**Kick-off: folding camera drone**

Travellers and hobby film-makers want a flying camera that fits a jacket pocket or day bag and stays in the lightest registration class. We will build a foldable quadcopter with a camera on a three-axis gimbal, 100,000 a year.

We mould and assemble small consumer electronics. We have no paint shop, and final assembly is by hand, with screwdrivers and soldering irons.

Targets:

- Under 250 g ready to fly, battery included.
- Folded, with blades on: at most 150 x 120 x 80 mm.
- 0.38 hours (about 23 minutes) of flight per charge, at a mean draw of 30 W.
- Full thrust at least 1.8 times the weight.
- 4K video. The camera corrects 30 degrees each way in roll and yaw, and looks from straight down to 60 degrees up.
- At most a fifth of the rotors' vibration in hover reaches the camera.
- It holds its position by itself outdoors, also low over the ground where satellite reception is poor.
- The arms open and fold by hand without tools, and stay open at full power.
- A hard landing that puts 20 N on one foot leaves no lasting bend.
- The battery is swapped without tools and charged through USB-C. The microSD card comes out without opening the aircraft.
- The owner can replace a blade with a small screwdriver.
- Dry weather, 0 to 40 °C, including standing switched on in the sun.
- Factory cost of 60 dollars at most, with battery.

---

**What 250 g and 30 W allow**

Mass and flight time pull against each other, so I start there. 30 W for 0.38 h is 11.4 Wh. Two lithium polymer pouches of 5.92 Wh give 11.84 Wh and weigh 88 g, over a third of the allowance. I put them in series. At full power the aircraft may draw 18 A at 7.4 V, or 133 W; at a single cell's 3.7 V that would be 36 A, too much for a 20 A blade connector.

I plan for 237 g, or 0.58 N of lift per rotor. The rotors are 131 mm across: each blade pivots 4.9 mm from the shaft and reaches 60.6 mm further. I estimate hover at 7,500 rpm and 6.5 mN m per rotor, so the shafts take 4 x 0.0065 x 785 = 20 W. That leaves 10 W for motor losses, camera, radios and boards. Rotors of 100 mm would fold smaller, but induced power rises as the diameter falls: 20 W becomes about 26 W, and 4 W is not enough for the rest.

Small brushed motors with gears are cheap, but turn perhaps 60% of their input into shaft power, and 20 / 0.6 is already 33 W. So each rotor gets a bought 1503 brushless outrunner of 2,700 rpm/V, with the blades screwed straight to its bell. Such a motor gives 3.5 mN m per ampere, hence 14 mN m at its 4 A limit. Torque and thrust both grow with speed squared, so 14 mN m means 11,000 rpm and (11,000 / 7,500)² = 2.15, or just over 2.1 times the hover thrust.

**Folding four arms past each other**

The rotor centres lie 190 mm apart across and 134 mm fore and aft, which leaves 3 mm between the front and rear discs. The arms are 76 and 78 mm long from hinge to motor, but the hinges are only 69 mm apart along the body. On one level the folded arms would have to lie side by side. That adds a 17.9 mm motor cup on each flank, and the folded width goes from 104 to 140 mm, over the limit.

So I stack them. The rear hinges sit 24.7 mm lower than the front ones. The rear arms swing forward under the shoulders, where motor and blade screws reach 18.1 mm above the arm's root; then the front arms swing back above the rear hinges. The owner has to fold the rear pair first.

Each arm turns on a hollow post moulded into the part below, with a screw through it into the part above, so the post is held at both ends. A sprung acetal cam presses on ramps in the arm's eye, 1 mm high over 25 degrees of turn. The spring gives 5.2 N/mm x 2.4 mm = 12.5 N, and on that slope 29 mN m before friction. A motor's reaction is 14 mN m at most. At each stop the cam is still on its ramp, so it keeps pressing the arm home and takes up play.

Only the front arms carry legs, 49.3 mm down from the root. Two short feet under the belly complete the stand, and the aircraft sits 6.7 degrees nose up with about 10 mm under the camera at its worst angle. A landing force of 20 N on a front foot acts 88 mm from the hinge, a moment of 1.8 N m. The arm's side walls therefore thicken from 1.0 to 1.9 mm toward the hinge, and a cemented cover closes the wire channel into a box.

**Plastic, and which plastic**

Carbon tubes with metal hinges would be stiffer, but four such arms don't fit a 60 dollar aircraft. Shells, arms, camera case and battery case are injection-moulded ABS with walls mostly of 1 mm, coloured in the material since we can't paint. Glass-filled nylon is about 30% denser; on some 30 g of shells that is 9 g, most of my 13 g of margin. I keep it for blades, hanger, yoke and drum caps, where stiffness counts in a small section. At this volume moulds pay for themselves, and most walls get at least 0.7 degrees of draft. The blades keep a 0.3 mm trailing edge and a short, blunt taper so that the melt fills them, at some cost in efficiency.

The small metal pieces follow the same logic: blade screws are cold headed, the heat spreader is stamped, and only the camera's hollow axle is turned.

**A quiet place for the camera**

The gimbal chain runs yaw, roll, pitch, with three identical direct-drive motors. Even if the whole 20 g hung 5 mm off an axis, it would ask 1 mN m; each motor gives 2.5 continuously and 5 at peak. The ranges are 35 degrees each way in yaw and roll, and 100 down to 70 up in pitch. Moulded lugs stop each axis 5 degrees further on, and the firmware finds its zero on them.

The plate above the gimbal floats on four hollow silicone dampers. At an estimated 0.35 N/mm each, 20 g rings at 42 Hz. Hover is 125 Hz, so about 1 / ((125 / 42)² - 1) = 13% gets through.

The camera's leads have to cross the pitch axis with their plugs on. One side therefore turns in a 6 x 10 mm ball bearing on a hollow brass trunnion, lined with a bush of 4.5 mm bore.

**Boards, wires and heat**

The flight board lies above the battery on four grommets, and carries the four motor controllers and the compass, which stands on a tongue at the tail away from the supply leads. The video board lies under it. Its encoder makes about 1 W, which a pad takes to a 27 x 48 mm aluminium spreader between the vents in belly and tail. A satellite receiver sits under the top shell, and an optical-flow camera in the belly holds position near the ground.

Three 0.7 mm wires run from each motor through its arm, leave under the eye and loop round the hinge. A rubber clamp then grips them, so that folding doesn't work the solder joints. Aerial leads run through the front arms into the legs.

The pack slides in at the tail and latches. Bevels along its lid let it in one way up only. Inside, 18.6 mm of cells and tape lie in 20.6 mm of height, so they may swell by 2 mm, or 1.5 mm under the thermistor.

**Putting it together**

Arms, gimbal and pack are built on the bench. The belly cover takes the rear arms and then the frame; dampers and gimbal plate follow from above, and the gimbal is hung from below. Then front arms, video board, spreader and flight board go in from above. The motor wires are soldered while everything lies open. Six screws from below hold the top shell, and the blades go on last, before the pack slides in.

**Check against the brief**

- Mass: to be tested. I plan for 237 g, but my tally by piece comes nearer 245 g, which leaves only 5 g.
- Folded size: met in the model, about 136 x 104 x 69 mm with the blades laid back, of 150 x 120 x 80 allowed; the length must be checked again once the camera has moved forward.
- Flight time and draw: to be tested. 11.4 of 11.84 Wh leaves almost no reserve. A pack that runs dry drops the aircraft on whoever is below, so the firmware must land it by itself before that. How much charge to hold back has to be tested, and anything beyond the spare 0.44 Wh shortens the flight. At 245 g the draw nears 31 W, and 0.38 h takes 11.8 Wh: with any reserve the target is missed until pieces get lighter or the cells hold more.
- Thrust: 2.1 times the weight by estimate, to be tested.
- 4K: the camera module is rated for it; the encoder's listing isn't, so a 4K one must be specified.
- Camera angles: roll and yaw met, 35 degrees each way for the 30 asked; straight down met, with travel to 100. 60 degrees up: missed. The camera turns 70 degrees up, but the nose reaches 18 mm ahead of the tilt axis above it. Beyond about 55 degrees the nose covers the middle of the picture, and its edge shows well before that. The camera must move forward on a longer hanger, with the yaw motor left where it is, until the nose is out of the picture at 60 degrees. How far has to be worked out from the lens's field; it costs balance about the yaw axis and some folded length, and the front rotors may still show at the sides.
- Vibration: 13% by estimate, to be tested.
- Holding position: to be tested. Flow readings need the height; if the barometer is too coarse, a range sensor must be added.
- Folding by hand: met, with about 0.5 N at the motor before friction. Staying open: 29 against 14 mN m, to be tested in flight.
- 20 N on a foot: to be tested. I expect a front arm to yield near 24 N, a thin margin. By 40 °C ABS loses about a sixth of its strength, which leaves 20 N, so the root needs more section.
- Battery and card: met. The latch lifts 1.4 mm by thumb, and the 11 mm card leaves by a 12.4 mm slot. The charging socket faces forward, so the pack charges only outside the aircraft.
- Blade change: met, one screw each. With liquid thread lock, an owner who skips it may have a blade fly off, so the blade screws carry a dry locking patch, and a new screw is packed with every spare blade. A motor change means at least opening the top shell and unsoldering three wires.
- Dry use, 0 to 40 °C: to be tested. In the sun on the ground a thermistor idles the encoder, so video may pause; whoever set the brief has to say whether it may. How hot the cells get must be worked out.
- Cost: not costed, and boards and bought parts must be priced. Moulded ABS arms and hinges and three equal gimbal motors serve it.

**Not yet in the model that follows**

This holds up its release:

- an upward view clear of the nose
- a front arm root that bears 20 N at 40 °C with a margin
- a landing reserve beyond the 0.38 h
- a video encoder specified for 4K

design.py (build123d, millimetres) builds the pieces and their assembly, and ends with product, the parts list, where each made piece names the folder of its shop programs. Its other words: bodies: what moves as one, the first standing still; joins: how the copies of a body hold; joints: a tree, each at 0 in the pose drawn; after: joints that move first; holds_by: the pair that keeps a setting, or hand, or load; lifted: off the floor for this move; stops: copies that meet at the end of a range; followers: pushed along until they touch; springs: their two ends; cables: drawn only; order: each copy with the way it comes from, and how far; show: about six seconds of the product at work; comes_out: pulls right out; yearly: how many are made in a year; spec: the ratings, loads, sizes and flows of such a product; aside: pushed off its place meanwhile; drives: what moves each axis; tools: tool points with their payload; balances: it walks, flies, swims or balances. Part 1 of 3:

FILE: design.py
"""Folding camera quadcopter under 250 g, with a three-axis gimbal."""
import functools
import math

from build123d import *

# Airframe axes: x to the aircraft's left, y toward the tail, z along the rotor shafts; the origin lies amid the rotors, level with the front feet.
# An outline is a list of corners (x, y, cut), anticlockwise; cut is how far its rounding reaches along each side.

ADD, CUT, KEEP = Mode.ADD, Mode.SUBTRACT, Mode.INTERSECT
WALL = 1.0
DRAFT, TAPER, SHUT_OFF = 0.7, 1, 3  # degrees, on walls, on round bosses and bores, and on notches where the mould's halves meet
LEAD_IN = 0.3  # chamfer at the mouth of a close fit
SIDES = (1, -1)

# Thread-forming screws (pilot, clearance, room for the head, boss)
SHELL_PILOT, SHELL_CLEAR, SHELL_HEAD, SHELL_BOSS = 1.35, 1.9, 3.6, 3.8
SMALL_PILOT, SMALL_CLEAR, SMALL_HEAD, SMALL_BOSS = 1.1, 1.7, 3.0, 3.2

# Rotors and folds
ROTOR_X, ROTOR_Y = 95, 67
FRONT_HINGE, REAR_HINGE = (25, -37.5, 49.3), (25.3, 31.5, 24.6)
FRONT_FOLD, REAR_FOLD, SLOT_SPARE = 109, 113, 1
FRONT_SWEEP = math.degrees(math.atan2(-ROTOR_Y - FRONT_HINGE[1], ROTOR_X - FRONT_HINGE[0]))
REAR_SWEEP = math.degrees(math.atan2(ROTOR_Y - REAR_HINGE[1], ROTOR_X - REAR_HINGE[0]))
FRONT_LENGTH = math.dist(FRONT_HINGE[:2], (ROTOR_X, -ROTOR_Y))
REAR_LENGTH = math.dist(REAR_HINGE[:2], (ROTOR_X, ROTOR_Y))

# Top shell: its flank at two heights, the sloping band, the crowned panel and the recess in the tail
FLANK_LOW, FLANK_HIGH = 44.3, 66
FLANK = [((13.9, -82.4), (13.5, -81.8), 5), ((28.7, -65.4), (27.9, -65), 1), ((31.8, -26), (31, -27), 0.6), ((22.1, -16), (19.4, -16), 2),
         ((22.1, 16), (19.4, 16), 8), ((21, 42.5), (18.2, 39.2), 5), ((9, 50), (8, 45.5), 5)]
PANEL_EDGE = [(0, -79.2, 63.3), (7.5, -78.7, 63.3), (11.7, -74.7, 63.8), (13.3, -65, 65.3), (14.6, -46, 67.3), (15.2, -27, 68.1), (15.2, -5, 67.7),
              (14.8, 13, 67.1), (13.8, 26, 67), (11.4, 33, 66.8), (6.5, 35, 66.7), (0, 35.2, 66.7)]
EAVES = [(0, -90, 55.6), (14, -89, 56), (28, -82, 56.2), (34, -67, 57.1), (36, -47, 58.8), (36, -27, 58.7), (34, -5, 61.2),
         (31, 15, 62.6), (29, 33, 61.6), (23, 46, 59.4), (11, 52, 58.8), (0, 53, 58.8)]
CROWN_R, CROWN = 150, [(-90, 61.4), (-73, 65), (-56, 67.4), (-39, 68.8), (-22, 69.3), (-5, 68.8), (12, 67.9), (29, 65.3), (46, 60.6)]
RECESS, RECESS_Z, RECESS_SLOPE = [(22, -88, 0), (22, -20, 0), (14.4, 6, 6), (13.2, 33.8, 6)], 64, 35
SEAM = [(-100, 55.3), (-70, 55.3), (-16, 48.4), (-10, 44.3), (70, 44.3)]
LENS_WINDOW = [(12, 54.7, 4), (22.7, 53.2, 2.2), (22.7, 59.6, 2.2), (12, 59.3, 4)]
LENS_EAR = (23.9, 55.4, 58)
LINTEL = [(33, -37, 0), (33, -26, 0), (27, -19.5, 0), (25, -20.5, 0), (29.4, -27, 1), (29.1, -37, 0)]

# Main frame and belly cover
FLOOR_LOW, FLOOR_TOP, DECK_TOP, BELLY_SEAM, BELLY_Z = 46.6, 47.7, 44.3, 24.4, 19
NOSE_KNUCKLE, NOSE_FLOOR = (53.2, 50.8, 47.7, 47.7), [(11, -75, 5), (26.2, -62.8, 1), (30.9, -26.5, 0.6), (17, -12, 0.5)]
CHIN_Y, CHEEK_Y = -33.5, -41.5
TRUNK = [(21.9, 15, 0.5), (30.3, 22.4, 2), (30.4, 33.5, 1.5), (28.3, 37.3, 1.5), (20, 45.4, 1), (9, 49.8, 4)]
SHELF_X, SHELF_SLOPE, HAUNCH_AT, HAUNCH_LEAN = 22.7, 20, (30.3, 33.8, 33), 19
SHELF_FACET, FACET_RISE = [(22.7, 17.2, 0.3), (29.2, 22.8, 1.2), (28.9, 27, 1), (22.7, 38.4, 0.3)], 0.4
BELLY_KNUCKLE, BELLY_FLOOR = 21.2, [(19.8, -31.8, 1), (19.8, 15.6, 0.5), (29.2, 22.8, 2), (29.4, 33.2, 1.5), (27.5, 36.7, 1.5), (19.5, 44.8, 1), (9, 49.4, 4)]
FOOT_AT, FOOT_Z, FOOT_SOLE = (21, 23.6), 10.6, 2.4
NOSE_SCREW, TAIL_SCREW, CHIN_SCREW = (22.5, -59.5, 48.3), (12.5, 39.5, 54), (16.5, -28.2, 38)
CARD_SLOT = (12.4, 49.4)  # takes a microSD card, 11 x 1
TAIL_VENTS_X, TAIL_VENT = (8.9, 13.1, 17.3), (1.7, 55)
PARTITION_Y, PARTITION_TOP, REAR_WIRE_HOLE = (30.5, 43.6), 42, (18.6, 20.2, 35.7, 39.6)
VENTS_X, VENTS_Y, VENT_SIZE = (-8, -4, 0, 4, 8), (-10, 8, 26), (1.6, 12)
FLOW_AT, BUTTON_AT, MODULE_SIZE = (0, -27.7), (8, -27.7), 6

# Arms, from the hinge axis at the root's underside; they fold toward +y
ARM_HALF, ROOT_TOP, EYE_D = 3.75, 7.8, 10.2
FRONT_STEP, REAR_STEP = (16.6, 0.9, 17.3), (16.4, 0.5, 14.8)
ARM_TOP, ARM_BOTTOM, ARM_TAPER = (4.2, 9), (-4.2, -2.4), 60
CUP_D, CUP_TOP, CUP_DECK, MOTOR_SEAT = 17.9, 5.8, 2.8, 4
COVER_SCREWS, COVER_SPLIT, COVER_TONGUE, COVER_RAMP, COVER_BOSS_Z, COVER_THICK = (-13, -46), -16.8, -67, (-54.5, -52), -0.6, 1.15
ROOT_WALL, ROOT_RUN_OUT = 1.9, (-62, -56)  # the walls thicken toward the hinge, where a landing bends them most
WIRE_CLAMP, WIRE_SLOT, CLAMPS_AT = (4.2, 1.5, 2.7, 2), (2.3, 0.6), ((17.5, -29), (17.7, 30.1))
LEG_TOP, LEG_SHOULDER, LEG_FOOT = 1.7, -4.2, -FRONT_HINGE[2]
LEG_HEAD, LEG_TOE = (8.6, 15.2, -4.9, 4.9), (9.3, 14.8, 0.3, 7)
LEG_WINDOW = (5.2, 2.8, -1.6, 0.7)

# Fold detent
POST_D, POST_CORE, POST_STEP, POST_TOP, SHIM = 5.2, 4, 3.9, 6.8, 0.2
KEY_WIDTH, KEY_PLAY, HINGE_BOSS = 1.4, 0.05, 4.6
WIRE_ROOM, CAM_SEAT, CAM_D, CAM_THICK, CAM_GATE_Y, SPRING_SEAT = 2.1, 4, 7.7, 1.5, 3.3, 11
LOBE, LOBE_CREST, LOBE_RAMP, DETENT_LEAD = 1, 8, 25, 5  # height, then degrees of turn: at each stop the cam is still on its ramp, and it draws the arm home from 20 degrees off
CAM_Z = CAM_SEAT + LOBE * DETENT_LEAD / LOBE_RAMP
HINGE_SPRING = dict(wire=0.7, outer=6.8, active_coils=2, free_length=7.7, fitted_length=round(SPRING_SEAT - CAM_Z - CAM_THICK, 2))
REAR_STOP, REAR_STOP_TOP = (11.4, 14, 3.4), 1.6
FRONT_STOP, ROOT_WEB = [(4.2, -0.5, 0), (4.2, -5.5, 0.8), (9.5, -13, 0), (9.5, -0.5, 0)], (6.9, 3, 12)

# Rotor motor 1503, from its foot
BELL_D, BELL_LOW, BELL_TOP, BELL_PLATE = 17.8, 2.6, 8.9, 2.3
BASE_D, BASE_THICK, MOTOR_PCD, LEAD_HOLE_R = 15.4, 2, 9.5, 5.6
STATOR_D, STATOR_LOW, STATOR_STACK, SHAFT_D, BEARINGS_Z = 15, 2.8, 3, 1.5, (0.3, 4.1)

# Blades, from the top of the bell: station, leading edge y and z, trailing edge y and z, thickness
PIVOT_R, HUB_D, HUB_WAIST, HUB_TOP, HUB_PLAY, BLADE_SWING = 4.9, 6.1, 3, 5, 0.1, 128
BLADE = [(1.8, -1.9, 3.7, 1.9, 3, 1.5), (4, -3.2, 4.3, 3.2, 2.3, 1.4), (7.5, -5, 4.9, 5, 1.8, 1.3), (12, -6.4, 5.5, 6.9, 1.2, 1.2), (17, -6.8, 5.4, 8.3, 0.4, 1.15),
         (24, -6.6, 4.8, 8.9, -0.2, 1.15), (32, -6.1, 3.9, 8.8, -0.2, 1.1), (42, -5.3, 2.9, 7.9, 0.1, 1.05), (50, -4.6, 2.3, 6.3, 0.5, 1), (55, -4.2, 2, 4.9, 0.7, 1),
         (58, -3.9, 1.9, 3.6, 0.9, 1), (59.8, -3.5, 1.8, 1.9, 1.1, 0.95), (60.6, -2.6, 1.7, 0, 1.4, 0.9)]
BLADE_CAMBER, BLADE_EDGE = 0.045, 0.3  # the land at the nose and the trailing edge
BLADE_SECTION = [(0, 0), (0.01, 0.45), (0.03, 0.78), (0.08, 0.95), (0.16, 1), (0.3, 1), (0.5, 1), (0.7, 0.98), (0.84, 0.9), (0.92, 0.7), (0.965, 0.38), (1, 0)]  # share of the chord, and how full the aerofoil is there: the melt needs a short taper
BLADE_SCREW_HEAD, BLADE_SCREW_SHOULDER, BLADE_SCREW_THREAD, BLADE_SCREW_PITCH = (4.2, 1), (2.8, 4.2), (1.6, 2.2), 0.35  # shoulder and M1.6 thread
BLADE_SCREW_BLANK = BLADE_SCREW_THREAD[0] - 0.65 * BLADE_SCREW_PITCH

# Gimbal, from the point where pitch and roll axes cross
GIMBAL_AT, YAW_Y = (0, -64, 27.9), 6
PAN_BASE_D, PAN_FLAT, PAN_BASE, PAN_BELL_D, PAN_LENGTH = 12.4, 5.7, 1.2, 11, 5.5
SPIGOT_D, SPIGOT_FLAT, SPIGOT_LENGTH, PAN_WEB = 3.6, 1.3, 2, 0.9
DRUM_D, DRUM_IN, CAP_THICK, CAP_ROUND, CAP_SLOT = 14.6, 11.7, 1.3, 0.6, (6, 2.8, 0.5)
DRUM_OUT = DRUM_IN + PAN_LENGTH
YOKE_HALF, YOKE_X, YOKE_BACK, YOKE_WALL = 5.5, 16.9, 14, 1.4
ROLL_FACE, YAW_FACE, HANGER_HALF, HANGER_RIBS_X = 15.6, 22, 4.5, (-2.2, 0, 2.2)
PLATE_Z = GIMBAL_AT[2] + YAW_FACE + PAN_LENGTH
DAMPERS, DAMPER_NECK, DAMPER_FOOT = ((14.2, -67), (20, -52)), 3.2, 5.6
DAMPER_BALL, DAMPER_WALL, DAMPER_CROWN, DAMPER_SHOULDER = 7.2, 0.55, 5.6, 1.6  # 0.35 N/mm each in silicone of 35 Shore A: the gimbal's 20 g ring at 42 Hz, the rotors hover at 125
YAW_RANGE, ROLL_RANGE, PITCH_RANGE, OVERRUN = 35, 35, (-100, 70), 5  # the lugs meet so far past each range
YAW_PIN, ROLL_HORN, PITCH_LUG = (2, 8.6), (6.4, 8.2, 0.8), (7.7, 9, 12.9, 1.6)
MOTOR_LEAD, LINK_LEAD, VIDEO_LEAD, SENSOR_LEAD = 1.2, 1.3, 1.2, 0.95  # bundles of seven, eight and four 32 AWG wires, and of 17 micro-coaxial cores
CAMERA_FACE, CAMERA_WAIST, CAMERA_DEPTH, CAMERA_CORNER, CAMERA_WALL = (21.8, 18.6), (22.6, 21), 10, 3.2, 1.2
LENS_X, LENS_OPENING, LENS_STEP = -2.2, 11.9, 13
FACE_RIM, FACE_GROOVE = 0.8, (0.9, 0.35)
CAMERA_SCREWS, SENSOR_Y = ((6.4, 5.4), (6.4, -5.4)), 2
CAMERA_DOWELS, DOWEL_D, DOWEL_POST = ((-6.9, 6), (-6.9, -6)), 1.2, 2.1
IDLER_BEARING, IDLER_SEAT, TRUNNION_BORE, TRUNNION_LENGTH = (6, 10, 2.5), 12.5, 5, 6  # ball bearing MR106
TRUNNION_D, TRUNNION_FLANGE, TRUNNION_CHAMFER, BUSH_BORE = IDLER_BEARING[0] - 0.02, (6.8, 0.4), 0.3, 4.5  # the camera's plugs, 4.1 over their corners, pass the bush

# Battery
PACK_LOW, PACK_TOP, PACK_HALF, PACK_FRONT, PACK_PLAY = 20.4, 43, 18.3, -23, 0.25
PACK_MID = (PACK_LOW + PACK_TOP) / 2
PACK_KEY, PACK_NOSE = 2.2, 1.4  # bevels: along the lid, which let the pack in one way up only, and across its front, which leads it in
PACK_PLAN = [(PACK_HALF, PACK_FRONT, 2.4), (PACK_HALF, 46.6, 1.5), (9, 50.2, 4)]
CELL, CELL_Y = (33, 58, 9.2), 15.4  # with 0.2 of tape, the stack may swell by 2 mm, a tenth
THERMISTOR, THERMISTOR_AT = (3.6, 8, 0.5), (11.6, 4)
PACK_BOARD, PACK_BOARD_Y = (33.6, 18.8, 0.8), -15.4
PACK_LEDGE, PACK_LEDGE_X, PACK_LEDGE_PLAY, PACK_RIB_LAP = (0.8, 2.4), 8.5, 0.2, 0.8  # the board's seats, which keep its socket level with the plug
CONTACT_X, CONTACT_BODY, CONTACT_BLADES, CHARGE_X = -7.5, (12, 5), (-3.75, -1.25, 1.25, 3.75), 9
CONTACT_WALL, CONTACT_FLANGE, CHARGE_LIGHT = 1.2, (14.4, 0.85), (2.2, -2.2)
LATCH_HALF, LATCH_Y, LATCH_TOP, LATCH_TRAVEL, HOOK_Z, LATCH_LIP_Y = 4, (46.1, 48.8), 34.5, 1.4, 19.1, 50.8
PACK_EAR, PACK_EAR_HALF = [(7.8, 49.6, 0), (10.2, 53, 0.4), (8.9, 53.8, 0.4), (6, 49.6, 0)], 6
LATCH_SPRING = dict(wire=0.35, outer=2.5, active_coils=9, free_length=9.7, fitted_length=round(PACK_TOP - WALL - LATCH_TOP, 2))

# Boards
FLIGHT_BOARD = [(17, -28, 2), (17, 35.5, 2), (8, 35.5, 1), (8, 45, 1), (1.5, 45, 1), (1.5, 35.5, 1), (-17, 35.5, 2), (-17, -28, 2), (-13, -28, 1), (-13, -31.5, 1), (-2, -31.5, 1), (-2, -28, 1)]
FLIGHT_Z, FLIGHT_THICK, COMPASS_AT = 53.6, 1, (4.8, 42.4)  # the compass stands on the tail tongue, 70 mm from the supply's leads
GROMMET_BORE, GROMMET_WAIST, GROMMET_D, FLIGHT_PAD, EYELET_FLANGE = 2, 3, 4.4, 0.8, 0.3
FLIGHT_SCREWS = [(s * 14, y) for s in SIDES for y in (-25, 32.5)]
VIDEO_BOARD, VIDEO_Z, THIN_BOARD = [(15.5, -8, 1), (15.5, 28.5, 1), (8.6, 28.5, 1), (8.6, 47.6, 1)], 46.7, 0.8
VIDEO_SCREWS, ENCODER_AT, ENCODER = [(s * 12.8, y) for s in SIDES for y in (4.5, 25.8)], (0, 9), (8, 0.9)
SPREADER, SPREADER_Y, SPREADER_SCREWS = (27, 48, 0.5, 2), 3, [(s * 6, -18) for s in SIDES]
GIMBAL_BOARD, GIMBAL_BOARD_Z, GIMBAL_BOARD_SCREWS = [(13, -70, 2), (13, -46, 2)], 59, [(10.2, -58), (-10.2, -58)]
LIGHT_BOARD, LIGHT_AT = (29, 8), (0, -74.6, 56.5)
SATELLITE_AT, SATELLITE_SCREW_X = (0, -35, 61.8), 10.5
PHASE_X, PHASE_PITCH, CONTROLLER_Y = 15.2, 5.7, (-13.3, 20.8)
SUPPLY_HOLES = ((-9.3, -29), (-5.1, -29))
FLIGHT_PLUGS = {"satellite": (6.2, -24.6), "gimbal": (0, -13.3), "light": (0, -18.8), "button": (0, -7.4), "video": (0, 31.2)}
VIDEO_PLUGS = {"camera": (0, -4.4), "flow": (9.8, -5.4), "link": (0, 31), "antenna": (12.4, 9.6)}
GIMBAL_PLUGS = {"yaw": (0, -67.4), "roll": (-5.5, -48.6), "pitch": (5.5, -48.6), "link": (6, -48.6), "camera": (-6, -48.6)}
LIGHT_PLUG_X, THERMAL_PAD = 6, 1.5
SPREADER_Z = VIDEO_Z + THIN_BOARD + ENCODER[1] + THERMAL_PAD
CELL_TABS = ((-13, PACK_MID + 6.5), (-5, PACK_MID + 6.5), (-13, PACK_MID - 6.5))
STACK_TOP, THERMISTOR_HOLES_Z = PACK_LOW + WALL + 2 * CELL[2], PACK_MID + 8.1


# ---------------------------------------------------------------- outlines and drafted bodies

def tan(degrees):
    return math.tan(math.radians(degrees))


def both(half):
    """A whole outline from its half on +x."""
    return [*half, *((-x, *rest) for x, *rest in reversed(half))]


def oblong(x0, x1, y0, y1, cut=0):
    return [(x1, y0, cut), (x1, y1, cut), (x0, y1, cut), (x0, y0, cut)]


def centred(width, length, cut=0, at=(0, 0)):
    return oblong(at[0] - width / 2, at[0] + width / 2, at[1] - length / 2, at[1] + length / 2, cut)


def inset(corners, by):
    """The outline moved inward by so much."""
    moved = []
    for a, (x, y, cut), b in zip([corners[-1], *corners], corners, [*corners[1:], corners[0]]):
        arrive, leave = math.atan2(y - a[1], x - a[0]), math.atan2(b[1] - y, b[0] - x)
        half_turn = math.remainder(leave - arrive, math.tau) / 2
        reach = by / math.cos(half_turn)
        moved.append((x - reach * math.sin(arrive + half_turn), y + reach * math.cos(arrive + half_turn), cut and max(cut - by * math.tan(half_turn), 0.2)))
    return moved


def ring(corners, z=0):
    """The outline as a wire at height z, or at one height for each corner."""
    heights = z if isinstance(z, (list, tuple)) else [z] * len(corners)
    points = [Vector(x, y, h) for (x, y, _), h in zip(corners, heights)]
    ways = [(b - a).normalized() for a, b in zip(points, points[1:] + points[:1])]
    edges = []
    for k, (point, (_, _, cut)) in enumerate(zip(points, corners)):
        after = (k + 1) % len(points)
        if cut:
            edges.append(Edge.make_tangent_arc(point - ways[k - 1] * cut, ways[k - 1], point + ways[k] * cut))
        edges.append(Edge.make_line(point + ways[k] * cut, points[after] - ways[k] * corners[after][2]))
    return Wire(edges)


def skin(*rings):
    return Solid.make_loft(list(rings), ruled=True)


def prism(corners, z0, z1, draft=DRAFT, on=Plane.XY, true_at=None):
    """The outline drawn from z0 to z1, narrowing by the draft as it goes; it has its own size at z0, or at true_at."""
    if not draft:
        return on * Solid.extrude(Face(ring(corners, z0)), (0, 0, z1 - z0))
    start, way = z0 if true_at is None else true_at, math.copysign(tan(draft), (z1 - z0) * draft)
    return on * skin(*(ring(inset(corners, (z - start) * way), z) for z in (z0, z1)))


def pin(d, z0, z1, at=(0, 0), draft=TAPER, on=Plane.XY):
    """A round boss or hole, d across at z0, narrowing by the draft toward z1."""
    foot, length = Plane((at[0], at[1], z0), (1, 0, 0), (0, 0, z1 - z0)), abs(z1 - z0)
    return on * (Solid.make_cone(d / 2, d / 2 - length * tan(draft), length, foot) if draft else Solid.make_cylinder(d / 2, length, foot))


def tube(outer, inner, z0, z1):
    return pin(outer, z0, z1, draft=0).cut(pin(inner, z0, z1, draft=0))


def keyed(d, flat, z0, z1, on=Plane.XY):
    """A round seat with one flat, on its +y side."""
    return on * pin(d, z0, z1, draft=0).cut(prism(oblong(-d, d, flat, d), z0, z1, 0))


def mouth(d, z, inward, at=(0, 0), on=Plane.XY):
    """The lead-in of a bore of that diameter, which opens at z and runs up (1) or down (-1) from there."""
    return pin(d + 2 * LEAD_IN + 0.2, z - 0.1 * inward, z + (LEAD_IN + 0.1) * inward, at, 45, on)


def keyed_seat(d, flat, floor, face, on=Plane.XY):
    """A keyed seat that opens at face, with a lead-in all round, over its flat too."""
    inward = math.copysign(1, floor - face)
    slope = prism(oblong(-d, d, -d, flat), face - 0.1 * inward, face + (LEAD_IN + 0.1) * inward, 45, true_at=face + LEAD_IN * inward)
    return on * keyed(d, flat, floor, face - 0.1 * inward).fuse(common(mouth(d, face, inward), slope))


def polygon(points):
    return [(a, b, 0) for a, b in points]


def pair(shape):
    """A feature and its twin on the other side."""
    return [shape, shape.mirror(Plane.YZ)]


def common(a, b):
    found = a.intersect(b)
    solids = [solid for shape in (found if isinstance(found, list) else [found]) for solid in shape.solids()]
    return solids[0] if len(solids) == 1 else Compound(solids)


FORWARD, AFT = Plane.XZ, Plane((0, 0, 0), (-1, 0, 0), (0, 1, 0))
LEFTWARD, RIGHTWARD = Plane.YZ, Plane((0, 0, 0), (0, -1, 0), (-1, 0, 0))


def under(profile, drop=0):
    """All that lies under a line of (y, z) points."""
    return prism(polygon([(profile[-1][0], -20), *((y, z - drop) for y, z in reversed(profile)), (profile[0][0], -20)]), -70, 70, 0, LEFTWARD)


def pilot_hole(at, face, depth=5.6, d=SHELL_PILOT):
    return pin(d + 0.06, face, face + depth, at, DRAFT)


def tower(at, floor, seat):
    """A hollow post that a shell screw goes up; its head bears at seat."""
    return pin(SHELL_HEAD + 2 * WALL, seat + WALL, floor, at, -TAPER)


def tower_bore(at, floor, seat):
    return pin(SHELL_HEAD, seat, floor, at, -TAPER).fuse(pin(SHELL_CLEAR, seat, seat + WALL, at, 0))


# ---------------------------------------------------------------- the fold's seats in the shells, all drawn for the left side

FRONT_SEAT, REAR_SEAT = Location(FRONT_HINGE, (0, 0, FRONT_SWEEP)), Location(REAR_HINGE, (0, 0, REAR_SWEEP))


def swing(fold, draft=DRAFT, play=0.02, low=-8, high=ROOT_TOP + SHIM):
    """The slot that an arm's root sweeps. Its open end is a stop; folded, the arm rests elsewhere and this end stays clear."""
    way, half, reach = math.copysign(1, fold), ARM_HALF + play, 26
    fold += way * SLOT_SPARE
    swung = lambda x, y, angle: tuple(Vector(x, y).rotate(Axis.Z, angle))[:2]
    fan = [(0, -way * half), (reach, -way * half), *(swung(reach + 4, 0, fold * k / 4) for k in (1, 2, 3)), swung(reach, way * half, fold), swung(0, way * half, fold)]
    ends = (low, high) if draft > 0 else (high, low)
    return prism(polygon(fan[::int(way)]), *ends, abs(draft), true_at=0).fuse(pin(EYE_D + 0.7, *ends, draft=abs(draft)))


def front_stops(room, root, edge):
    """Gussets that back the ends of the slots where the open arms stop."""
    return pair(common(FRONT_SEAT * prism(FRONT_STOP, edge, root, -DRAFT), room))


def splined(d, play, z0, z1):
    """The top of a hinge post, with its two radial keys."""
    keys = common(pin(POST_D - 0.2 + 6 * play, z0, z1, draft=0), prism(centred(2 * POST_D, KEY_WIDTH + 2 * play), z0, z1, 0))
    return pin(d, z0, z1, draft=0).fuse(keys)


def hinge_post(floor):
    """The pad that carries the shim, the post that the eye turns on, and the keys that the cam slides on."""
    pointed = pin(POST_D - 1, POST_TOP, POST_STEP, draft=-45)
    return pin(EYE_D - 0.6, -SHIM, floor, draft=-TAPER).fuse(pin(POST_D, -SHIM, POST_STEP), common(splined(POST_CORE, 0, POST_STEP, POST_TOP), pointed))


def hinge_bore(recess, floor):
    return pin(recess, -1.2, floor, draft=-TAPER).fuse(pin(SHELL_CLEAR + 0.15, -1.2, POST_TOP, draft=DRAFT))


def hinge_head(roof, depth=4.7):
    """The ring that holds the eye down, ribs that seat the spring, and the screw's boss."""
    collar = pin(EYE_D - 0.3, ROOT_TOP + SHIM, roof, draft=-TAPER).cut(pin(CAM_D + 0.1, ROOT_TOP + SHIM, roof))
    ribs = [prism(centred(CAM_D + 0.6, WALL), SPRING_SEAT, roof, -DRAFT).rotate(Axis.Z, angle) for angle in (45, 135)]
    return collar.fuse(pin(HINGE_BOSS, POST_TOP, roof, draft=-TAPER), *ribs).cut(pilot_hole((0, 0), POST_TOP, depth))


# ---------------------------------------------------------------- top shell

def flank_at(z):
    """Half of the top shell's plan at that height."""
    share = (z - FLANK_LOW) / (FLANK_HIGH - FLANK_LOW)
    return [(x0 + (x1 - x0) * share, y0 + (y1 - y0) * share, cut) for (x0, y0), (x1, y1), cut in FLANK]


def seam_at(y):
    return next(z0 + (z1 - z0) * (y - y0) / (y1 - y0) for (y0, z0), (y1, z1) in zip(SEAM, SEAM[1:]) if y <= y1)


@functools.cache
def flanks(wall=0):
    return skin(*(ring(inset(both(flank_at(z)), wall), z) for z in (FLANK_LOW - 3 - wall, FLANK_HIGH + 6)))


def oval(half):
    """A smooth closed line through points on +x and their twins."""
    steps = [0.0]
    for a, b in zip(PANEL_EDGE, PANEL_EDGE[1:]):
        steps.append(steps[-1] + math.dist(a, b) ** 0.5)
    nose, tail = Vector(half[1][0] / steps[1], 0, 0), Vector(-half[-2][0] / (steps[-1] - steps[-2]), 0, 0)
    left = Edge.make_spline([Vector(p) for p in half], [nose, tail], parameters=steps, scale=False)
    right = Edge.make_spline([Vector(-x, y, z) for x, y, z in half[::-1]], [tail, nose], parameters=[steps[-1] - s for s in steps[::-1]], scale=False)
    return Wire([left, right])


@functools.cache
def canopy(wall=0):
    """The top shell's outer body, or the room that lies one wall inside it."""
    eaves = [(x, y, z - 1.12 * wall) for x, y, z in EAVES]
    ridge = [tuple(Vector(p) + (Vector(p) - Vector(e)) * 0.13 * bool(wall) - Vector(0, 0, 1.12 * wall)) for p, e in zip(PANEL_EDGE, EAVES)]
    band = skin(oval([(x, y, 35) for x, y, _ in eaves]), oval(eaves), oval(ridge), oval([(0.75 * x, 0.94 * y - 1, 74) for x, y, _ in ridge]))
    sag = CROWN_R - math.sqrt(CROWN_R ** 2 - 40 ** 2)
    arches = [Wire([Edge.make_three_point_arc((-40, y, z - wall - sag), (0, y, z - wall), (40, y, z - wall - sag)),
                    *Wire.make_polygon([(40, y, z - wall - sag), (40, y, 40), (-40, y, 40), (-40, y, z - wall - sag)], close=False).edges()]) for y, z in CROWN]
    above_panel = prism(inset(both(RECESS), -1.1 * wall), 80, 59, RECESS_SLOPE, true_at=RECESS_Z).cut(Solid.make_loft(arches))
    return common(flanks(wall), band).cut(above_panel)


def lens_window(play=0):
    return prism(inset(both(LENS_WINDOW), play), 66, 96, 0, FORWARD)


def tail_notches():
    """The card's slot, and the way out for the air that has cooled the boards."""
    width, top = TAIL_VENT
    low, flare = DECK_TOP - 1, width / 2 + (top - DECK_TOP + 1) * tan(SHUT_OFF)
    vents = [twin for x in TAIL_VENTS_X for twin in pair(prism([(x + flare, low, 0), (x + width / 2, top, 0.7), (x - width / 2, top, 0.7), (x - flare, low, 0)], 41.8, 56, 0, AFT))]
    return [prism(oblong(-CARD_SLOT[0] / 2, CARD_SLOT[0] / 2, 46, 56), DECK_TOP - 1, CARD_SLOT[1], SHUT_OFF), *vents]


@functools.cache
def make_top_shell():
    roof = FLANK_HIGH + 4
    with BuildPart() as fittings:
        add(pair(FRONT_SEAT * hinge_head(roof - FRONT_HINGE[2])))
        add(pair(prism(LINTEL, FRONT_HINGE[2] + ROOT_TOP + SHIM, roof, -DRAFT)))  # stiffens the shoulder over the arm's slot
        for x, y, seat in (NOSE_SCREW, TAIL_SCREW):
            add(pair(pin(SHELL_BOSS, seat + WALL, roof, (x, y), -TAPER).cut(pilot_hole((x, y), seat + WALL))))
        satellite = (SATELLITE_SCREW_X, SATELLITE_AT[1])
        add(pair(pin(SMALL_BOSS, SATELLITE_AT[2] + THIN_BOARD, roof, satellite, -TAPER).cut(pilot_hole(satellite, SATELLITE_AT[2] + THIN_BOARD, 4, SMALL_PILOT))))
        add(canopy(WALL / 2), mode=KEEP)
    with BuildPart() as shell:
        add(canopy())
        add(canopy(WALL), mode=CUT)
        add(front_stops(canopy(WALL / 2), roof - FRONT_HINGE[2], 2))
        add(under(SEAM), mode=CUT)
        add([*pair(FRONT_SEAT * swing(FRONT_FOLD)), lens_window(), *tail_notches()], mode=CUT)
        add(fittings.part)
    return shell.part


@functools.cache
def make_nose_lens():
    ear, low, high = LENS_EAR
    with BuildPart() as lens:
        add(common(flanks(), lens_window(0.08)))
        add(common(flanks(WALL + 0.15), prism(oblong(-ear, ear, low, high), 66, 90, 0, FORWARD)))
        add(flanks(2.25 * WALL), mode=CUT)
    return lens.part


# ---------------------------------------------------------------- main frame and belly cover

def nose_tray(wall=0):
    """The shallow tray under the shoulders, or the room in it."""
    rim = [flank_at(seam_at(low[1]))[k] for k, (low, _, _) in enumerate(FLANK[:4])]
    slope = (rim[3][1] - rim[2][1]) / (rim[3][0] - rim[2][0])
    rim[3] = (17, rim[2][1] + slope * (17 - rim[2][0]), 0.5)
    top = SEAM[0][1] + 1 + wall
    heights = [z + 0.6 * wall + 0.6 * bool(wall) * (z <= FLOOR_TOP) for z in NOSE_KNUCKLE]
    return skin(ring(inset(both(NOSE_FLOOR), 0.6 * wall), FLOOR_TOP if wall else FLOOR_LOW),
                ring(inset(both(rim), wall + 0.05), heights + heights[::-1]), ring(inset(both(rim), wall - 0.08), top))


def trunk_plan(front):
    return both([(TRUNK[0][0], front, 0), *TRUNK])


def shelves(drop=0):
    """What is taken off the tops of the two hinge bulges."""
    slope = Plane((SHELF_X, 30, DECK_TOP), (0, 1, 0), (tan(SHELF_SLOPE), 0, 1)).offset(-drop)
    haunch = Plane(HAUNCH_AT, (-1, 2, 0), (2, 1, math.sqrt(5) * tan(HAUNCH_LEAN))).offset(-drop)
    zone = prism(oblong(15, 65, 10, 65), 28, 62, -4)
    return pair(common(zone, prism(centred(160, 160), 0, 60, 0, slope).fuse(prism(centred(160, 160), 0, 60, 0, haunch))))


def shelf_facets():
    """The raised facet on top of each hinge bulge."""
    slope = Plane((SHELF_X, 30, DECK_TOP), (0, 1, 0), (tan(SHELF_SLOPE), 0, 1))
    return pair(common(prism(SHELF_FACET, DECK_TOP - 4, DECK_TOP + 1, 2), prism(centred(160, 160), -WALL / 2, FACET_RISE, 0, slope)))


def key_bevels(play):
    """What lies beyond the two bevels along the battery's lid."""
    x, z = PACK_HALF - PACK_KEY + play * math.sqrt(2), PACK_TOP
    return pair(prism(polygon([(x + 6, z - 6), (x + 6, z + 2), (x - 2, z + 2)]), PACK_FRONT - 2, 60, 0, AFT))


def tail_mouth(low, high, draft=DRAFT):
    """The battery's way in."""
    return prism(oblong(-PACK_HALF - PACK_PLAY, PACK_HALF + PACK_PLAY, 42, 58), low, high, -draft)


def contact_wall(root, edge):
    """The wall that stops the battery and holds its connector."""
    return prism(oblong(CONTACT_X - 8.5, CONTACT_X + 8.5, PACK_FRONT - 0.1 - CONTACT_WALL, PACK_FRONT - 0.1), edge, root, -DRAFT)


def gusset(x, root, edge):
    """Backs the contact wall against the battery's push."""
    wall = PACK_FRONT - CONTACT_WALL / 2
    return skin(ring(oblong(x - 0.62, x + 0.62, wall - 6.4, wall), root), ring(oblong(x - 0.46, x + 0.46, wall - 1.6, wall), edge))


def contact_notch(way):
    return prism(oblong(CONTACT_X - CONTACT_BODY[0] / 2 - 0.1, CONTACT_X + CONTACT_BODY[0] / 2 + 0.1, PACK_FRONT - 2, PACK_FRONT + 1), PACK_MID + way * (CONTACT_BODY[1] / 2 + 0.05), PACK_MID - way, -DRAFT)


def frame_towers(feature):
    return [twin for x, y, seat in (NOSE_SCREW, TAIL_SCREW) for twin in pair(feature((x, y), (FLOOR_LOW if y < 0 else DECK_TOP - WALL) + 0.5 * (feature is tower), seat))]


def frame_bores():
    return [*pair(FRONT_SEAT * hinge_bore(SHELL_HEAD, FLOOR_LOW - FRONT_HINGE[2])), *frame_towers(tower_bore)]


def front_slots():
    return pair(FRONT_SEAT * swing(FRONT_FOLD, -DRAFT, 0.15, -SHIM, 12))


@functools.cache
def make_main_frame():
    ceiling = [(-60, FLOOR_LOW), (-15.3, FLOOR_LOW), (-10.5, DECK_TOP - WALL), (70, DECK_TOP - WALL)]
    inner_x = TRUNK[0][0] - WALL
    light_x, light_y, light_low = LIGHT_BOARD[0] / 2, LIGHT_AT[1], LIGHT_AT[2] - LIGHT_BOARD[1] / 2
    with BuildPart() as hanging:
        add(pair(REAR_SEAT * hinge_head(DECK_TOP - REAR_HINGE[2], 7.4)))
        add(pair(pin(SHELL_BOSS, CHIN_SCREW[2] + WALL, FLOOR_TOP, CHIN_SCREW, -TAPER).cut(pilot_hole(CHIN_SCREW, CHIN_SCREW[2] + WALL))))
        for y in (-17, -2, 13):  # side guides for the battery
            add(pair(prism(oblong(PACK_HALF + PACK_PLAY + 0.2, inner_x + 0.4, y - 0.65, y + 0.65), PACK_MID - 4, FLOOR_TOP, -DRAFT)))
        add([contact_wall(FLOOR_TOP, PACK_MID).cut(contact_notch(1)), *(gusset(x, FLOOR_TOP, PACK_MID + 3) for x in (-12.6, -0.4))])
        add(prism(inset(trunk_plan(CHIN_Y), WALL / 2), BELLY_SEAM, 50, 0), mode=KEEP)
        add(under(ceiling, -WALL / 2), mode=KEEP)
        add(shelves(WALL / 2), mode=CUT)
    with BuildPart() as frame:
        # Trunk with its cheeks, and the tray under the shoulders
        add(prism(trunk_plan(CHEEK_Y - 2), BELLY_SEAM, 52, -DRAFT))
        add(prism(polygon([(CHIN_Y - 0.6, BELLY_SEAM), (CHEEK_Y, FLOOR_LOW + 0.5), (CHEEK_Y, 60), (-60, 60), (-60, BELLY_SEAM)]), -40, 40, 0, LEFTWARD), mode=CUT)
        add(prism(oblong(-inner_x, inner_x, -60, CHIN_Y), BELLY_SEAM, 53), mode=CUT)
        add(nose_tray())
        add(under(SEAM), mode=KEEP)
        add([nose_tray(WALL), lens_window(), *shelves()], mode=CUT)
        add(front_stops(nose_tray(WALL / 2), FLOOR_LOW - FRONT_HINGE[2], 2.3))
        # Battery tunnel and arm slots
        add(common(prism(inset(trunk_plan(CHIN_Y), WALL), BELLY_SEAM, 50), under(ceiling)).cut(*shelves(WALL)), mode=CUT)
        add([tail_mouth(DECK_TOP - WALL, BELLY_SEAM - 1).cut(*key_bevels(0.3)), *pair(REAR_SEAT * swing(-REAR_FOLD)), *front_slots()], mode=CUT)
        add([hanging.part, *shelf_facets()])
        # Posts and bosses on top
        add([*pair(FRONT_SEAT * hinge_post(FLOOR_LOW + 0.5 - FRONT_HINGE[2])), *frame_towers(tower)])
        for places, d, top in ((FLIGHT_SCREWS, GROMMET_D - 0.6, FLIGHT_Z - FLIGHT_PAD), (VIDEO_SCREWS, SMALL_BOSS, VIDEO_Z), (SPREADER_SCREWS, SMALL_BOSS, SPREADER_Z)):
            add([pin(d, top, (FLOOR_TOP if y < -15 else DECK_TOP) - 0.5, (x, y), -TAPER) for x, y in places])
        add(prism(centred(CARD_SLOT[0], WALL, 0, (0, VIDEO_BOARD[-1][1] - 2.5)), VIDEO_Z, DECK_TOP - 0.5, -DRAFT))  # backs the video board under its card socket
        add([pilot_hole(at, FLIGHT_Z - FLIGHT_PAD, -5, SMALL_PILOT) for at in FLIGHT_SCREWS], mode=CUT)
        add([pilot_hole(at, VIDEO_Z, DECK_TOP - WALL - VIDEO_Z - 0.2, SMALL_PILOT) for at in VIDEO_SCREWS], mode=CUT)
        add([pilot_hole(at, SPREADER_Z, FLOOR_LOW - SPREADER_Z - 0.2, SMALL_PILOT) for at in SPREADER_SCREWS], mode=CUT)
        fork = [(light_x + 1.2, light_y - 1.9, 1), *oblong(light_x - 1.4, light_x + 1.2, light_y - 1.9, light_y + 1.1)[1:]]
        holder = common(prism(fork, LIGHT_AT[2], FLOOR_LOW, -DRAFT), nose_tray(WALL / 2))
        add(pair(holder.cut(prism(oblong(0, light_x + 0.1, light_y - THIN_BOARD - 0.05, light_y + 0.05), light_low, 60, -DRAFT))))
        for y in (-5, 22):  # tabs that set the top shell's flanks
            add(pair(prism(oblong(inner_x - 1.35, inner_x - 0.15, y - 3, y + 3), DECK_TOP - 0.5, DECK_TOP + 1.4, 3)))
        # Openings: screws, gimbal, dampers, wires and cooling air
        add(frame_bores(), mode=CUT)
        add(prism(both([(8, -67, 4), (10.6, -56, 2), (16.4, -47.4, 2), (10.5, -35.6, 3)]), FLOOR_LOW - 0.2, FLOOR_TOP + 0.2, 0), mode=CUT)
        add([twin for at in DAMPERS for twin in pair(pin(DAMPER_FOOT, FLOOR_LOW - 0.2, FLOOR_TOP + 0.2, at, 0))], mode=CUT)
        add([prism(oblong(*span, -31.4, -24.9, 1.5), FLOOR_LOW - 0.2, FLOOR_TOP + 0.2, 0) for span in ((-11.5, -2), (1.2, 11))], mode=CUT)
        add(pair(prism(oblong(*REAR_WIRE_HOLE, 0.5), DECK_TOP - WALL - 0.2, DECK_TOP + 0.2, 0)), mode=CUT)
        add([prism(centred(*VENT_SIZE, 0.6, (x, y)), DECK_TOP - WALL - 0.2, DECK_TOP + 0.2, 0) for x in VENTS_X if x for y in (4, 20)], mode=CUT)
    return frame.part


def belly_tray(wall=0):
    rim = both([(TRUNK[0][0], CHIN_Y, 1), *TRUNK])
    return skin(ring(inset(both(BELLY_FLOOR), 0.5 * wall), BELLY_Z + wall), ring(inset(rim, wall + 0.08), BELLY_KNUCKLE + 0.5 * wall), ring(inset(rim, wall), BELLY_SEAM + wall / 2))


def belly_bores():
    return [*pair(REAR_SEAT * hinge_bore(EYE_D - 3, BELLY_Z - REAR_HINGE[2])), *pair(tower_bore(CHIN_SCREW, BELLY_Z, CHIN_SCREW[2]))]


@functools.cache
def make_belly_cover():
    floor = BELLY_Z + WALL
    with BuildPart() as cover:
        add(belly_tray())
        add([belly_tray(WALL), tail_mouth(floor + 0.1, BELLY_SEAM + 1, SHUT_OFF)], mode=CUT)
        add([*pair(REAR_SEAT * hinge_post(floor - 0.5 - REAR_HINGE[2])), *pair(tower(CHIN_SCREW, floor - 0.5, CHIN_SCREW[2]))])
        add([contact_wall(floor - 0.5, PACK_MID - 0.1).cut(contact_notch(-1)), *(gusset(x, floor - 0.5, PACK_MID - 3) for x in (-15.4, -10.8, -6.2))])
        # Partitions that keep the rear motors' wires out of the battery's way, tied to the rim and the hinge pads
        face = PACK_HALF + PACK_PLAY + 0.25
        add(pair(prism(oblong(face, face + WALL, *PARTITION_Y, 0.3), PARTITION_TOP, floor - 0.5, -DRAFT)))
        add(pair(common(prism(oblong(face + 0.1, face + 3.5, PARTITION_Y[1] - 1.4, PARTITION_Y[1] + 2), BELLY_SEAM - 0.1, floor - 0.5, -DRAFT), belly_tray(WALL / 2))))
        add(pair(prism(oblong(face + 0.4, REAR_HINGE[0] - 3.9, PARTITION_Y[0] + 0.2, PARTITION_Y[0] + 3.4), REAR_HINGE[2] - 2 * SHIM, floor - 0.5, -DRAFT)))
        add(pair(prism(oblong(15.5, 16.7, PACK_FRONT + 1, 44), floor - 0.5, PACK_LOW - 0.05)))  # rails under the battery
        for y in (-10, 10):  # tabs that set the frame's flanks
            add(pair(prism(oblong(TRUNK[0][0] - WALL - 1.1, TRUNK[0][0] - WALL - 0.1, y - 2.5, y + 2.5), BELLY_SEAM + 1.4, floor, -DRAFT)))
            add(pair(prism(oblong(TRUNK[0][0] - WALL - 0.6, TRUNK[0][0] - WALL + 0.4, y - 2.4, y + 2.4), BELLY_SEAM - 0.1, BELLY_KNUCKLE, -DRAFT)))
        # Stops for the folded rear arms, tied to the rim, and the lip that the latch hooks behind
        near, far, depth = REAR_STOP
        folded, face = REAR_SEAT * Rot(0, 0, -REAR_FOLD), -ARM_HALF - 0.02
        add(pair(folded * prism(oblong(near, far, face - depth, face), REAR_STOP_TOP, floor - 0.5 - REAR_HINGE[2], -DRAFT)))
        add(pair(common(folded * prism(oblong(near + 0.2, far - 0.2, face - 1, ARM_HALF), -2 * SHIM, floor - 0.5 - REAR_HINGE[2], -DRAFT), belly_tray(WALL / 2))))
        add(prism(oblong(-2 * LATCH_HALF, 2 * LATCH_HALF, LATCH_Y[1] - 0.4, LATCH_LIP_Y, 0.8), floor + 0.1, BELLY_Z))
        # Feet
        add(pair(skin(*(ring(centred(width, length, 0.8, FOOT_AT), z) for width, length, z in ((2.6, 7.5, BELLY_Z + 0.5), (2.1, 4.2, FOOT_Z + 1), (1.8, FOOT_SOLE, FOOT_Z))))))
        # Seats for the flow camera and the power button
        for at, window in ((FLOW_AT, 4.4), (BUTTON_AT, 3.9)):
            add(prism(centred(MODULE_SIZE + 2.3, MODULE_SIZE + 2.3, 0.8, at), floor - 0.5, floor + 2))
            add([prism(centred(MODULE_SIZE + 0.15, MODULE_SIZE + 0.15, 0, at), floor, floor + 3, -DRAFT), pin(window, BELLY_Z - 0.2, floor, at, 0)], mode=CUT)
        # Screw bores, a driver's way to the tail screws, the latch's window and vents
        add([*belly_bores(), *pair(pin(SHELL_HEAD + 0.4, BELLY_Z - 0.2, floor + 0.2, TAIL_SCREW, 0))], mode=CUT)
        add(prism(oblong(-LATCH_HALF + 0.6, LATCH_HALF - 0.6, LATCH_Y[0] - 0.4, LATCH_Y[1] - 0.65), BELLY_Z - 0.2, floor + 0.3, 0), mode=CUT)
        add([prism(centred(*VENT_SIZE, 0.6, (x, y)), BELLY_Z - 0.2, floor + 0.2, 0) for x in VENTS_X for y in VENTS_Y], mode=CUT)
    return cover.part


# ---------------------------------------------------------------- arms

def arm_line(heights, x):
    """Height of an arm's top or underside at x from the motor."""
    return heights[0] - (heights[1] - heights[0]) * x / ARM_TAPER


def side_view(points, half=12):
    return prism(polygon(points), -half, half, 0, FORWARD)


def under_arm(length, step):
    """All that lies under an arm: below its root up to the slanted ramp, and below the sloping underside beyond."""
    _, slant, start = step
    ramp = skin(*(ring(polygon([(-20, -14), (start + run - 14 * slant, -14), (start + run + 14 * slant, 14), (-20, 14)]), z) for run, z in ((2.7, -3.5), (0, 0))))
    return side_view([(-20, -70), (length + 40, -70), (length + 40, arm_line(ARM_BOTTOM, 40)), (-20, arm_line(ARM_BOTTOM, -20 - length))], 40).fuse(ramp)


def leg_plan(z):
    """The leg's section at that height, from the motor's axis; its flanks close toward the outside."""
    share = (z - LEG_SHOULDER) / (LEG_FOOT - LEG_SHOULDER)
    x0, x1, y0, y1 = (a + (b - a) * share for a, b in zip(LEG_HEAD, LEG_TOE))
    return [(x1, y0 + 0.15, 1.1), (x1, y1 - 0.15, 1.1), (x0, y1, 0), (x0, y0, 0)]


def leg_pocket(inside, depth, top):
    """The channel in the leg's inner side, inside from its flanks and depth short of its outer face."""
    def section(z):
        (x1, _, _), _, (x0, y1, _), (_, y0, _) = leg_plan(z)
        return ring(polygon([(x1 - depth, y0 + inside + 0.12), (x1 - depth, y1 - inside - 0.12), (x0 - 2, y1 - inside + 0.03), (x0 - 2, y0 + inside - 0.03)]),
                    [z + (0.1 if z < top else -0.1) * (k < 2) for k in range(4)])
    return skin(section(LEG_FOOT + inside + 0.3), section(top))

def leg_rebate(play=0):
    """The seat of the leg's cover."""
    def section(z):
        _, _, (x0, y1, _), (_, y0, _) = leg_plan(z)
        return ring(oblong(x0 - (0 if play else 1), x0 + WALL, y0 + WALL + play, y1 - WALL - play), z)
    return skin(section(LEG_FOOT + 1.1 + play), section(LEG_SHOULDER - 0.5 - play))


def leg_hollow():
    """The channel, its cover's seat, and the antenna lead's way into the motor cup."""
    neck = prism(oblong(-2.2, 2.2, LEG_SHOULDER - 2, -1, 0.5), 6, LEG_HEAD[1] - 1.8, 1, LEFTWARD, LEG_HEAD[0])
    return leg_pocket(1.4, 1.5, LEG_SHOULDER - 1).fuse(leg_rebate(), neck)


def leg_window():
    width, height, z, depth = LEG_WINDOW
    return prism(centred(width, height, 0.5, (0, z)), LEG_HEAD[1] + 1, LEG_HEAD[1] - depth, 5, LEFTWARD, LEG_HEAD[1])


def channel_plan(start, end, motor=0, play=0):
    """The wire channel from below; motor is where the motor's axis lies."""
    narrow, wide = ARM_HALF - ROOT_WALL - play, ARM_HALF - WALL - play
    side = [(start, narrow, 5 * play), (motor + ROOT_RUN_OUT[0], narrow, 0), (motor + ROOT_RUN_OUT[1], wide, 0), (end, wide, 5 * play)]
    return [*((x, -y, cut) for x, y, cut in side), *reversed(side)]


def arm_hollow(length):
    """The wire channel, the room under the motor, and the wires' way out beside the eye; a web is left where the stop bears."""
    web, web_low, web_end = ROOT_WEB
    top = lambda x: arm_line(ARM_TOP, x - length) - WALL
    knee = length - ARM_TAPER * (ROOT_TOP - ARM_TOP[0]) / (ARM_TOP[1] - ARM_TOP[0])
    channel = common(prism(channel_plan(web, length - 6, length), -6, 10, true_at=0),
                     side_view([(0, -6), (length, -6), (length, CUP_DECK - 0.1), (length - 9, CUP_DECK - 0.1), (length - 12, top(length - 12)), (knee, top(knee)),
                                (web_end, top(knee)), (web + 0.4, web_low), (0, web_low)]))
    way_out = prism(polygon([(-8, -8), (5.7, -8), (5.7, -2.7), (web + 0.6, -1.5), (web + 0.6, 0.6), (-8, -0.6)]), -6, WIRE_ROOM, SHUT_OFF, true_at=WIRE_ROOM).cut(pin(POST_D + 2, -6, WIRE_ROOM + 1, draft=-TAPER))
    return channel.fuse(pin(CUP_D - 2 * WALL, -6, CUP_DECK, (length, 0)), way_out)


def eye_bore():
    return pin(POST_D + 0.22, -0.5, CAM_SEAT).fuse(mouth(POST_D + 0.2, 0, 1))


def ramps(flat, crest, foot, inner, outer):
    """Two helical lobes, half a turn apart: level at crest between the angles of flat, and sloping to foot on both sides."""
    way = math.copysign(1, crest - foot)
    steps = [k / 5 for k in range(7)]
    rows = [*((flat[0] - LOBE_RAMP * k, k) for k in reversed(steps)), *((flat[0] + (flat[1] - flat[0]) * k / 3, 0) for k in (1, 2) if flat[1] - flat[0] > 30), *((flat[1] + LOBE_RAMP * k, k) for k in steps)]
    sections = [(FORWARD * ring(oblong(inner - 0.3, outer + 0.3, foot - 0.5 * way, crest + (foot - crest) * k))).rotate(Axis.Z, angle) for angle, k in rows]
    lobe = common(skin(*sections), tube(2 * outer, 2 * inner, -3, 8))
    return [lobe, lobe.rotate(Axis.Z, 180)]


def arm(length, step, fold, leg):
    start, slant, _ = step
    with BuildPart() as part:
        # Bar, with the root let down behind a slanted step
        add(prism(oblong(0, length, -ARM_HALF, ARM_HALF), -5, 11, true_at=0))
        add(side_view([(-1, -6), (length, -6), (length, ARM_TOP[0]), (-1, arm_line(ARM_TOP, -1 - length))]), mode=KEEP)
        fillet(part.faces().sort_by(Axis.Z)[-1].edges().sort_by(SortBy.LENGTH)[-2:], 0.6)
        add(prism(polygon([(-5, -6), (start - 6 * slant, -6), (start + 6 * slant, 6), (-5, 6)]), ROOT_TOP, 12, -25), mode=CUT)
        # Eye and motor cup
        add(pin(EYE_D, 0, ROOT_TOP))
        add(pin(CUP_D, -5, CUP_TOP, (length, 0)))
        add(under_arm(length, step), mode=CUT)
        if leg:
            head = [(x - 1.5 * (k > 1), y, cut) for k, (x, y, cut) in enumerate(leg_plan(LEG_SHOULDER))]
            add(Pos(length, 0) * skin(ring(head, LEG_SHOULDER), ring(inset(head, 0.15), LEG_TOP - 0.9), ring(inset(head, 0.45), LEG_TOP - 0.25), ring(inset(head, 1), LEG_TOP)))
            add(Pos(length, 0) * skin(ring(inset(leg_plan(LEG_FOOT), 0.6), LEG_FOOT), ring(leg_plan(LEG_FOOT + 0.7), LEG_FOOT + 0.7), ring(leg_plan(LEG_SHOULDER), LEG_SHOULDER)))
            add([Pos(length, 0) * leg_hollow(), Pos(length, 0) * leg_window()], mode=CUT)
        add(arm_hollow(length), mode=CUT)
        # Cam cup, the lands that the cam rides over between the open and the folded arm, and the bore
        add([pin(CAM_D + 0.2, CAM_SEAT - LOBE, ROOT_TOP + 1, draft=-DRAFT)], mode=CUT)
        edge = LOBE_CREST / 2 + LOBE_RAMP - DETENT_LEAD
        add(ramps((edge - fold, -edge), CAM_SEAT, CAM_SEAT - LOBE, POST_D / 2 - 0.2, CAM_D / 2 + 0.3))
        add(eye_bore(), mode=CUT)
        # Motor seat with its holes
        add(pin(BASE_D + 0.3, MOTOR_SEAT, CUP_TOP + 1, (length, 0), -TAPER), mode=CUT)
        for at, d in (*((at, 1.8) for at in motor_screws()), ((0, 0), 4.6), ((-LEAD_HOLE_R, 0), 2.8)):
            add(pin(d, CUP_DECK - 0.2, MOTOR_SEAT + 0.2, (length + at[0], at[1]), 0), mode=CUT)
        # Bosses for the cover, tied to one wall so that the wires pass along the other
        for x in COVER_SCREWS:
            ceiling = arm_line(ARM_TOP, x + 2) - WALL / 2
            add([pin(SMALL_BOSS - 0.1, COVER_BOSS_Z, ceiling, (length + x, 0), -TAPER), prism(oblong(length + x - 0.5, length + x + 0.5, 0, ARM_HALF - 0.5), COVER_BOSS_Z + 0.2, ceiling, -DRAFT)])
            add(pilot_hole((length + x, 0), COVER_BOSS_Z, 3.8, SMALL_PILOT), mode=CUT)
    return part.part


def motor_screws():
    return [tuple(Vector(MOTOR_PCD / 2, 0).rotate(Axis.Z, angle))[:2] for angle in (0, 120, 240)]


@functools.cache
def make_front_left_arm():
    return arm(FRONT_LENGTH, FRONT_STEP, FRONT_FOLD, True)


@functools.cache
def make_front_right_arm():
    return mirror(make_front_left_arm(), Plane.XZ)


@functools.cache
def make_rear_right_arm():
    return arm(REAR_LENGTH, REAR_STEP, REAR_FOLD, False)


@functools.cache
def make_rear_left_arm():
    return mirror(make_rear_right_arm(), Plane.XZ)


def cover_line(lift=0):
    """The underside of the arm cover, from the motor's axis."""
    return [(COVER_TONGUE - 20, 0.1 + lift), (COVER_RAMP[0] + lift / 2, 0.1 + lift), (COVER_RAMP[1] + lift / 2, arm_line(ARM_BOTTOM, COVER_RAMP[1] + lift / 2) + lift), (30, arm_line(ARM_BOTTOM, 30) + lift)]


def cover_bore(x):
    return pin(SMALL_HEAD, COVER_BOSS_Z - WALL, -6, (x, 0), -TAPER).fuse(pin(SMALL_CLEAR, COVER_BOSS_Z - WALL, COVER_BOSS_Z, (x, 0), 0))


def under_cover(plan, screw_x, *more):
    with BuildPart() as cover:
        add([prism(plan, -6, 2, 0), *more])
        add(side_view(cover_line() + cover_line(COVER_THICK)[::-1]), mode=KEEP)
        add(pin(SMALL_HEAD + 2 * WALL, COVER_BOSS_Z, arm_line(ARM_BOTTOM, screw_x) + 0.5, (screw_x, 0), -TAPER))
        add(cover_bore(screw_x), mode=CUT)
    return cover.part


@functools.cache
def make_arm_cover():
    """Cemented along both edges, it closes the channel into a box that resists twisting."""
    return under_cover(channel_plan(COVER_TONGUE, COVER_SPLIT - 0.6, play=0.1), COVER_SCREWS[1])


@functools.cache
def make_cup_cover():
    """Comes off by one screw, and bares the motor's screws and leads."""
    half = ARM_HALF - WALL - 0.1
    return under_cover(oblong(COVER_SPLIT, 0, -half, half, 0.5), COVER_SCREWS[0], pin(CUP_D - 2 * WALL - 0.3, -6, 2, draft=0))


@functools.cache
def make_wire_clamp():
    """Its slot squeezes an arm's three wires, so that folding doesn't work their solder joints."""
    width, below, above, length = WIRE_CLAMP
    with BuildPart() as clamp:
        with BuildSketch():
            with Locations((0, (above - below) / 2)):
                RectangleRounded(width, below + above, 0.4)
            SlotOverall(*WIRE_SLOT, mode=CUT)
        extrude(amount=length / 2, both=True)
    return clamp.part


LEG_FACE = Plane((LEG_HEAD[0], 0, LEG_SHOULDER), (0, 1, 0), (LEG_SHOULDER - LEG_FOOT, 0, LEG_TOE[0] - LEG_HEAD[0])).offset(WALL / 2)


@functools.cache
def make_leg_cover():
    """Flat, so that it serves either leg when turned over."""
    face = leg_rebate(0.08).faces().sort_by(Axis.X)[0]
    with BuildPart() as cover:
        extrude(Pos(0, 0, -WALL / 2) * Face(ring(polygon([(v.X, v.Y) for v in map(LEG_FACE.to_local_coords, (e @ 0 for e in face.outer_wire().order_edges()))]))), WALL, (0, 0, 1))
    return cover.part


@functools.cache
def make_hinge_cam():
    with BuildPart() as cam:
        add([pin(CAM_D, 0, CAM_THICK, draft=0), *ramps((-LOBE_CREST / 2, LOBE_CREST / 2), -LOBE, 0, POST_D / 2 + 0.2, CAM_D / 2 - 0.05)])
        add([splined(POST_CORE + 0.2, KEY_PLAY, -1, 2), mouth(POST_CORE + 0.2, 0, 1)], mode=CUT)
        add(prism(oblong(-CAM_D, CAM_D, CAM_GATE_Y, CAM_D), -1, 2, 0), mode=CUT)  # the gate's vestige stands on this flat
    return cam.part


def coil(spring):
    with BuildPart() as part:
        add(tube(spring["outer"], spring["outer"] - 2 * spring["wire"], 0, spring["fitted_length"]))
    return part.part


def make_hinge_spring():
    return coil(HINGE_SPRING)


def make_latch_spring():
    return coil(LATCH_SPRING)


# ---------------------------------------------------------------- blades

def aerofoil(row, side):
    """Points on the upper (1) or lower (-1) line of a blade section, or on its mean line (0)."""
    x, y0, z0, y1, z1, thick = row
    points, upright = [], math.hypot(y1 - y0, z1 - z0) / (y1 - y0)
    for s, fullness in BLADE_SECTION:
        points.append(Vector(x, y0 + (y1 - y0) * s, z0 + (z1 - z0) * s + 4 * BLADE_CAMBER * (y1 - y0) * s * (1 - s) + side * upright * (BLADE_EDGE + (thick - BLADE_EDGE) * fullness) / 2 - thick / 2))
    return points


def between(top, bottom):
    """The solid between two faces of like outline."""
    return Solid(Shell([top, bottom, *(Face.make_surface_from_curves(a, b) for a, b in zip(top.edges(), bottom.edges()))])).fix()


def vane():
    return between(*(Face.make_surface_from_array_of_points([aerofoil(row, side) for row in BLADE], 0.02) for side in SIDES))


@functools.cache
def make_clockwise_blade():
    head_d, shoulder_d, shoulder = BLADE_SCREW_HEAD[0], *BLADE_SCREW_SHOULDER
    with BuildPart() as blade:
        add([pin(HUB_D, HUB_WAIST, HUB_TOP, draft=1), pin(HUB_D, HUB_WAIST, HUB_PLAY, draft=4)])
        fillet(blade.edges().sort_by(Axis.Z)[-1], 0.3)
        add(vane())
        add([pin(shoulder_d + 0.2, 0, HUB_TOP, draft=0), pin(head_d + 0.25, shoulder - HUB_PLAY, HUB_TOP + 1, draft=-2)], mode=CUT)
    return blade.part


@functools.cache
def make_anticlockwise_blade():
    return mirror(make_clockwise_blade(), Plane.XZ)
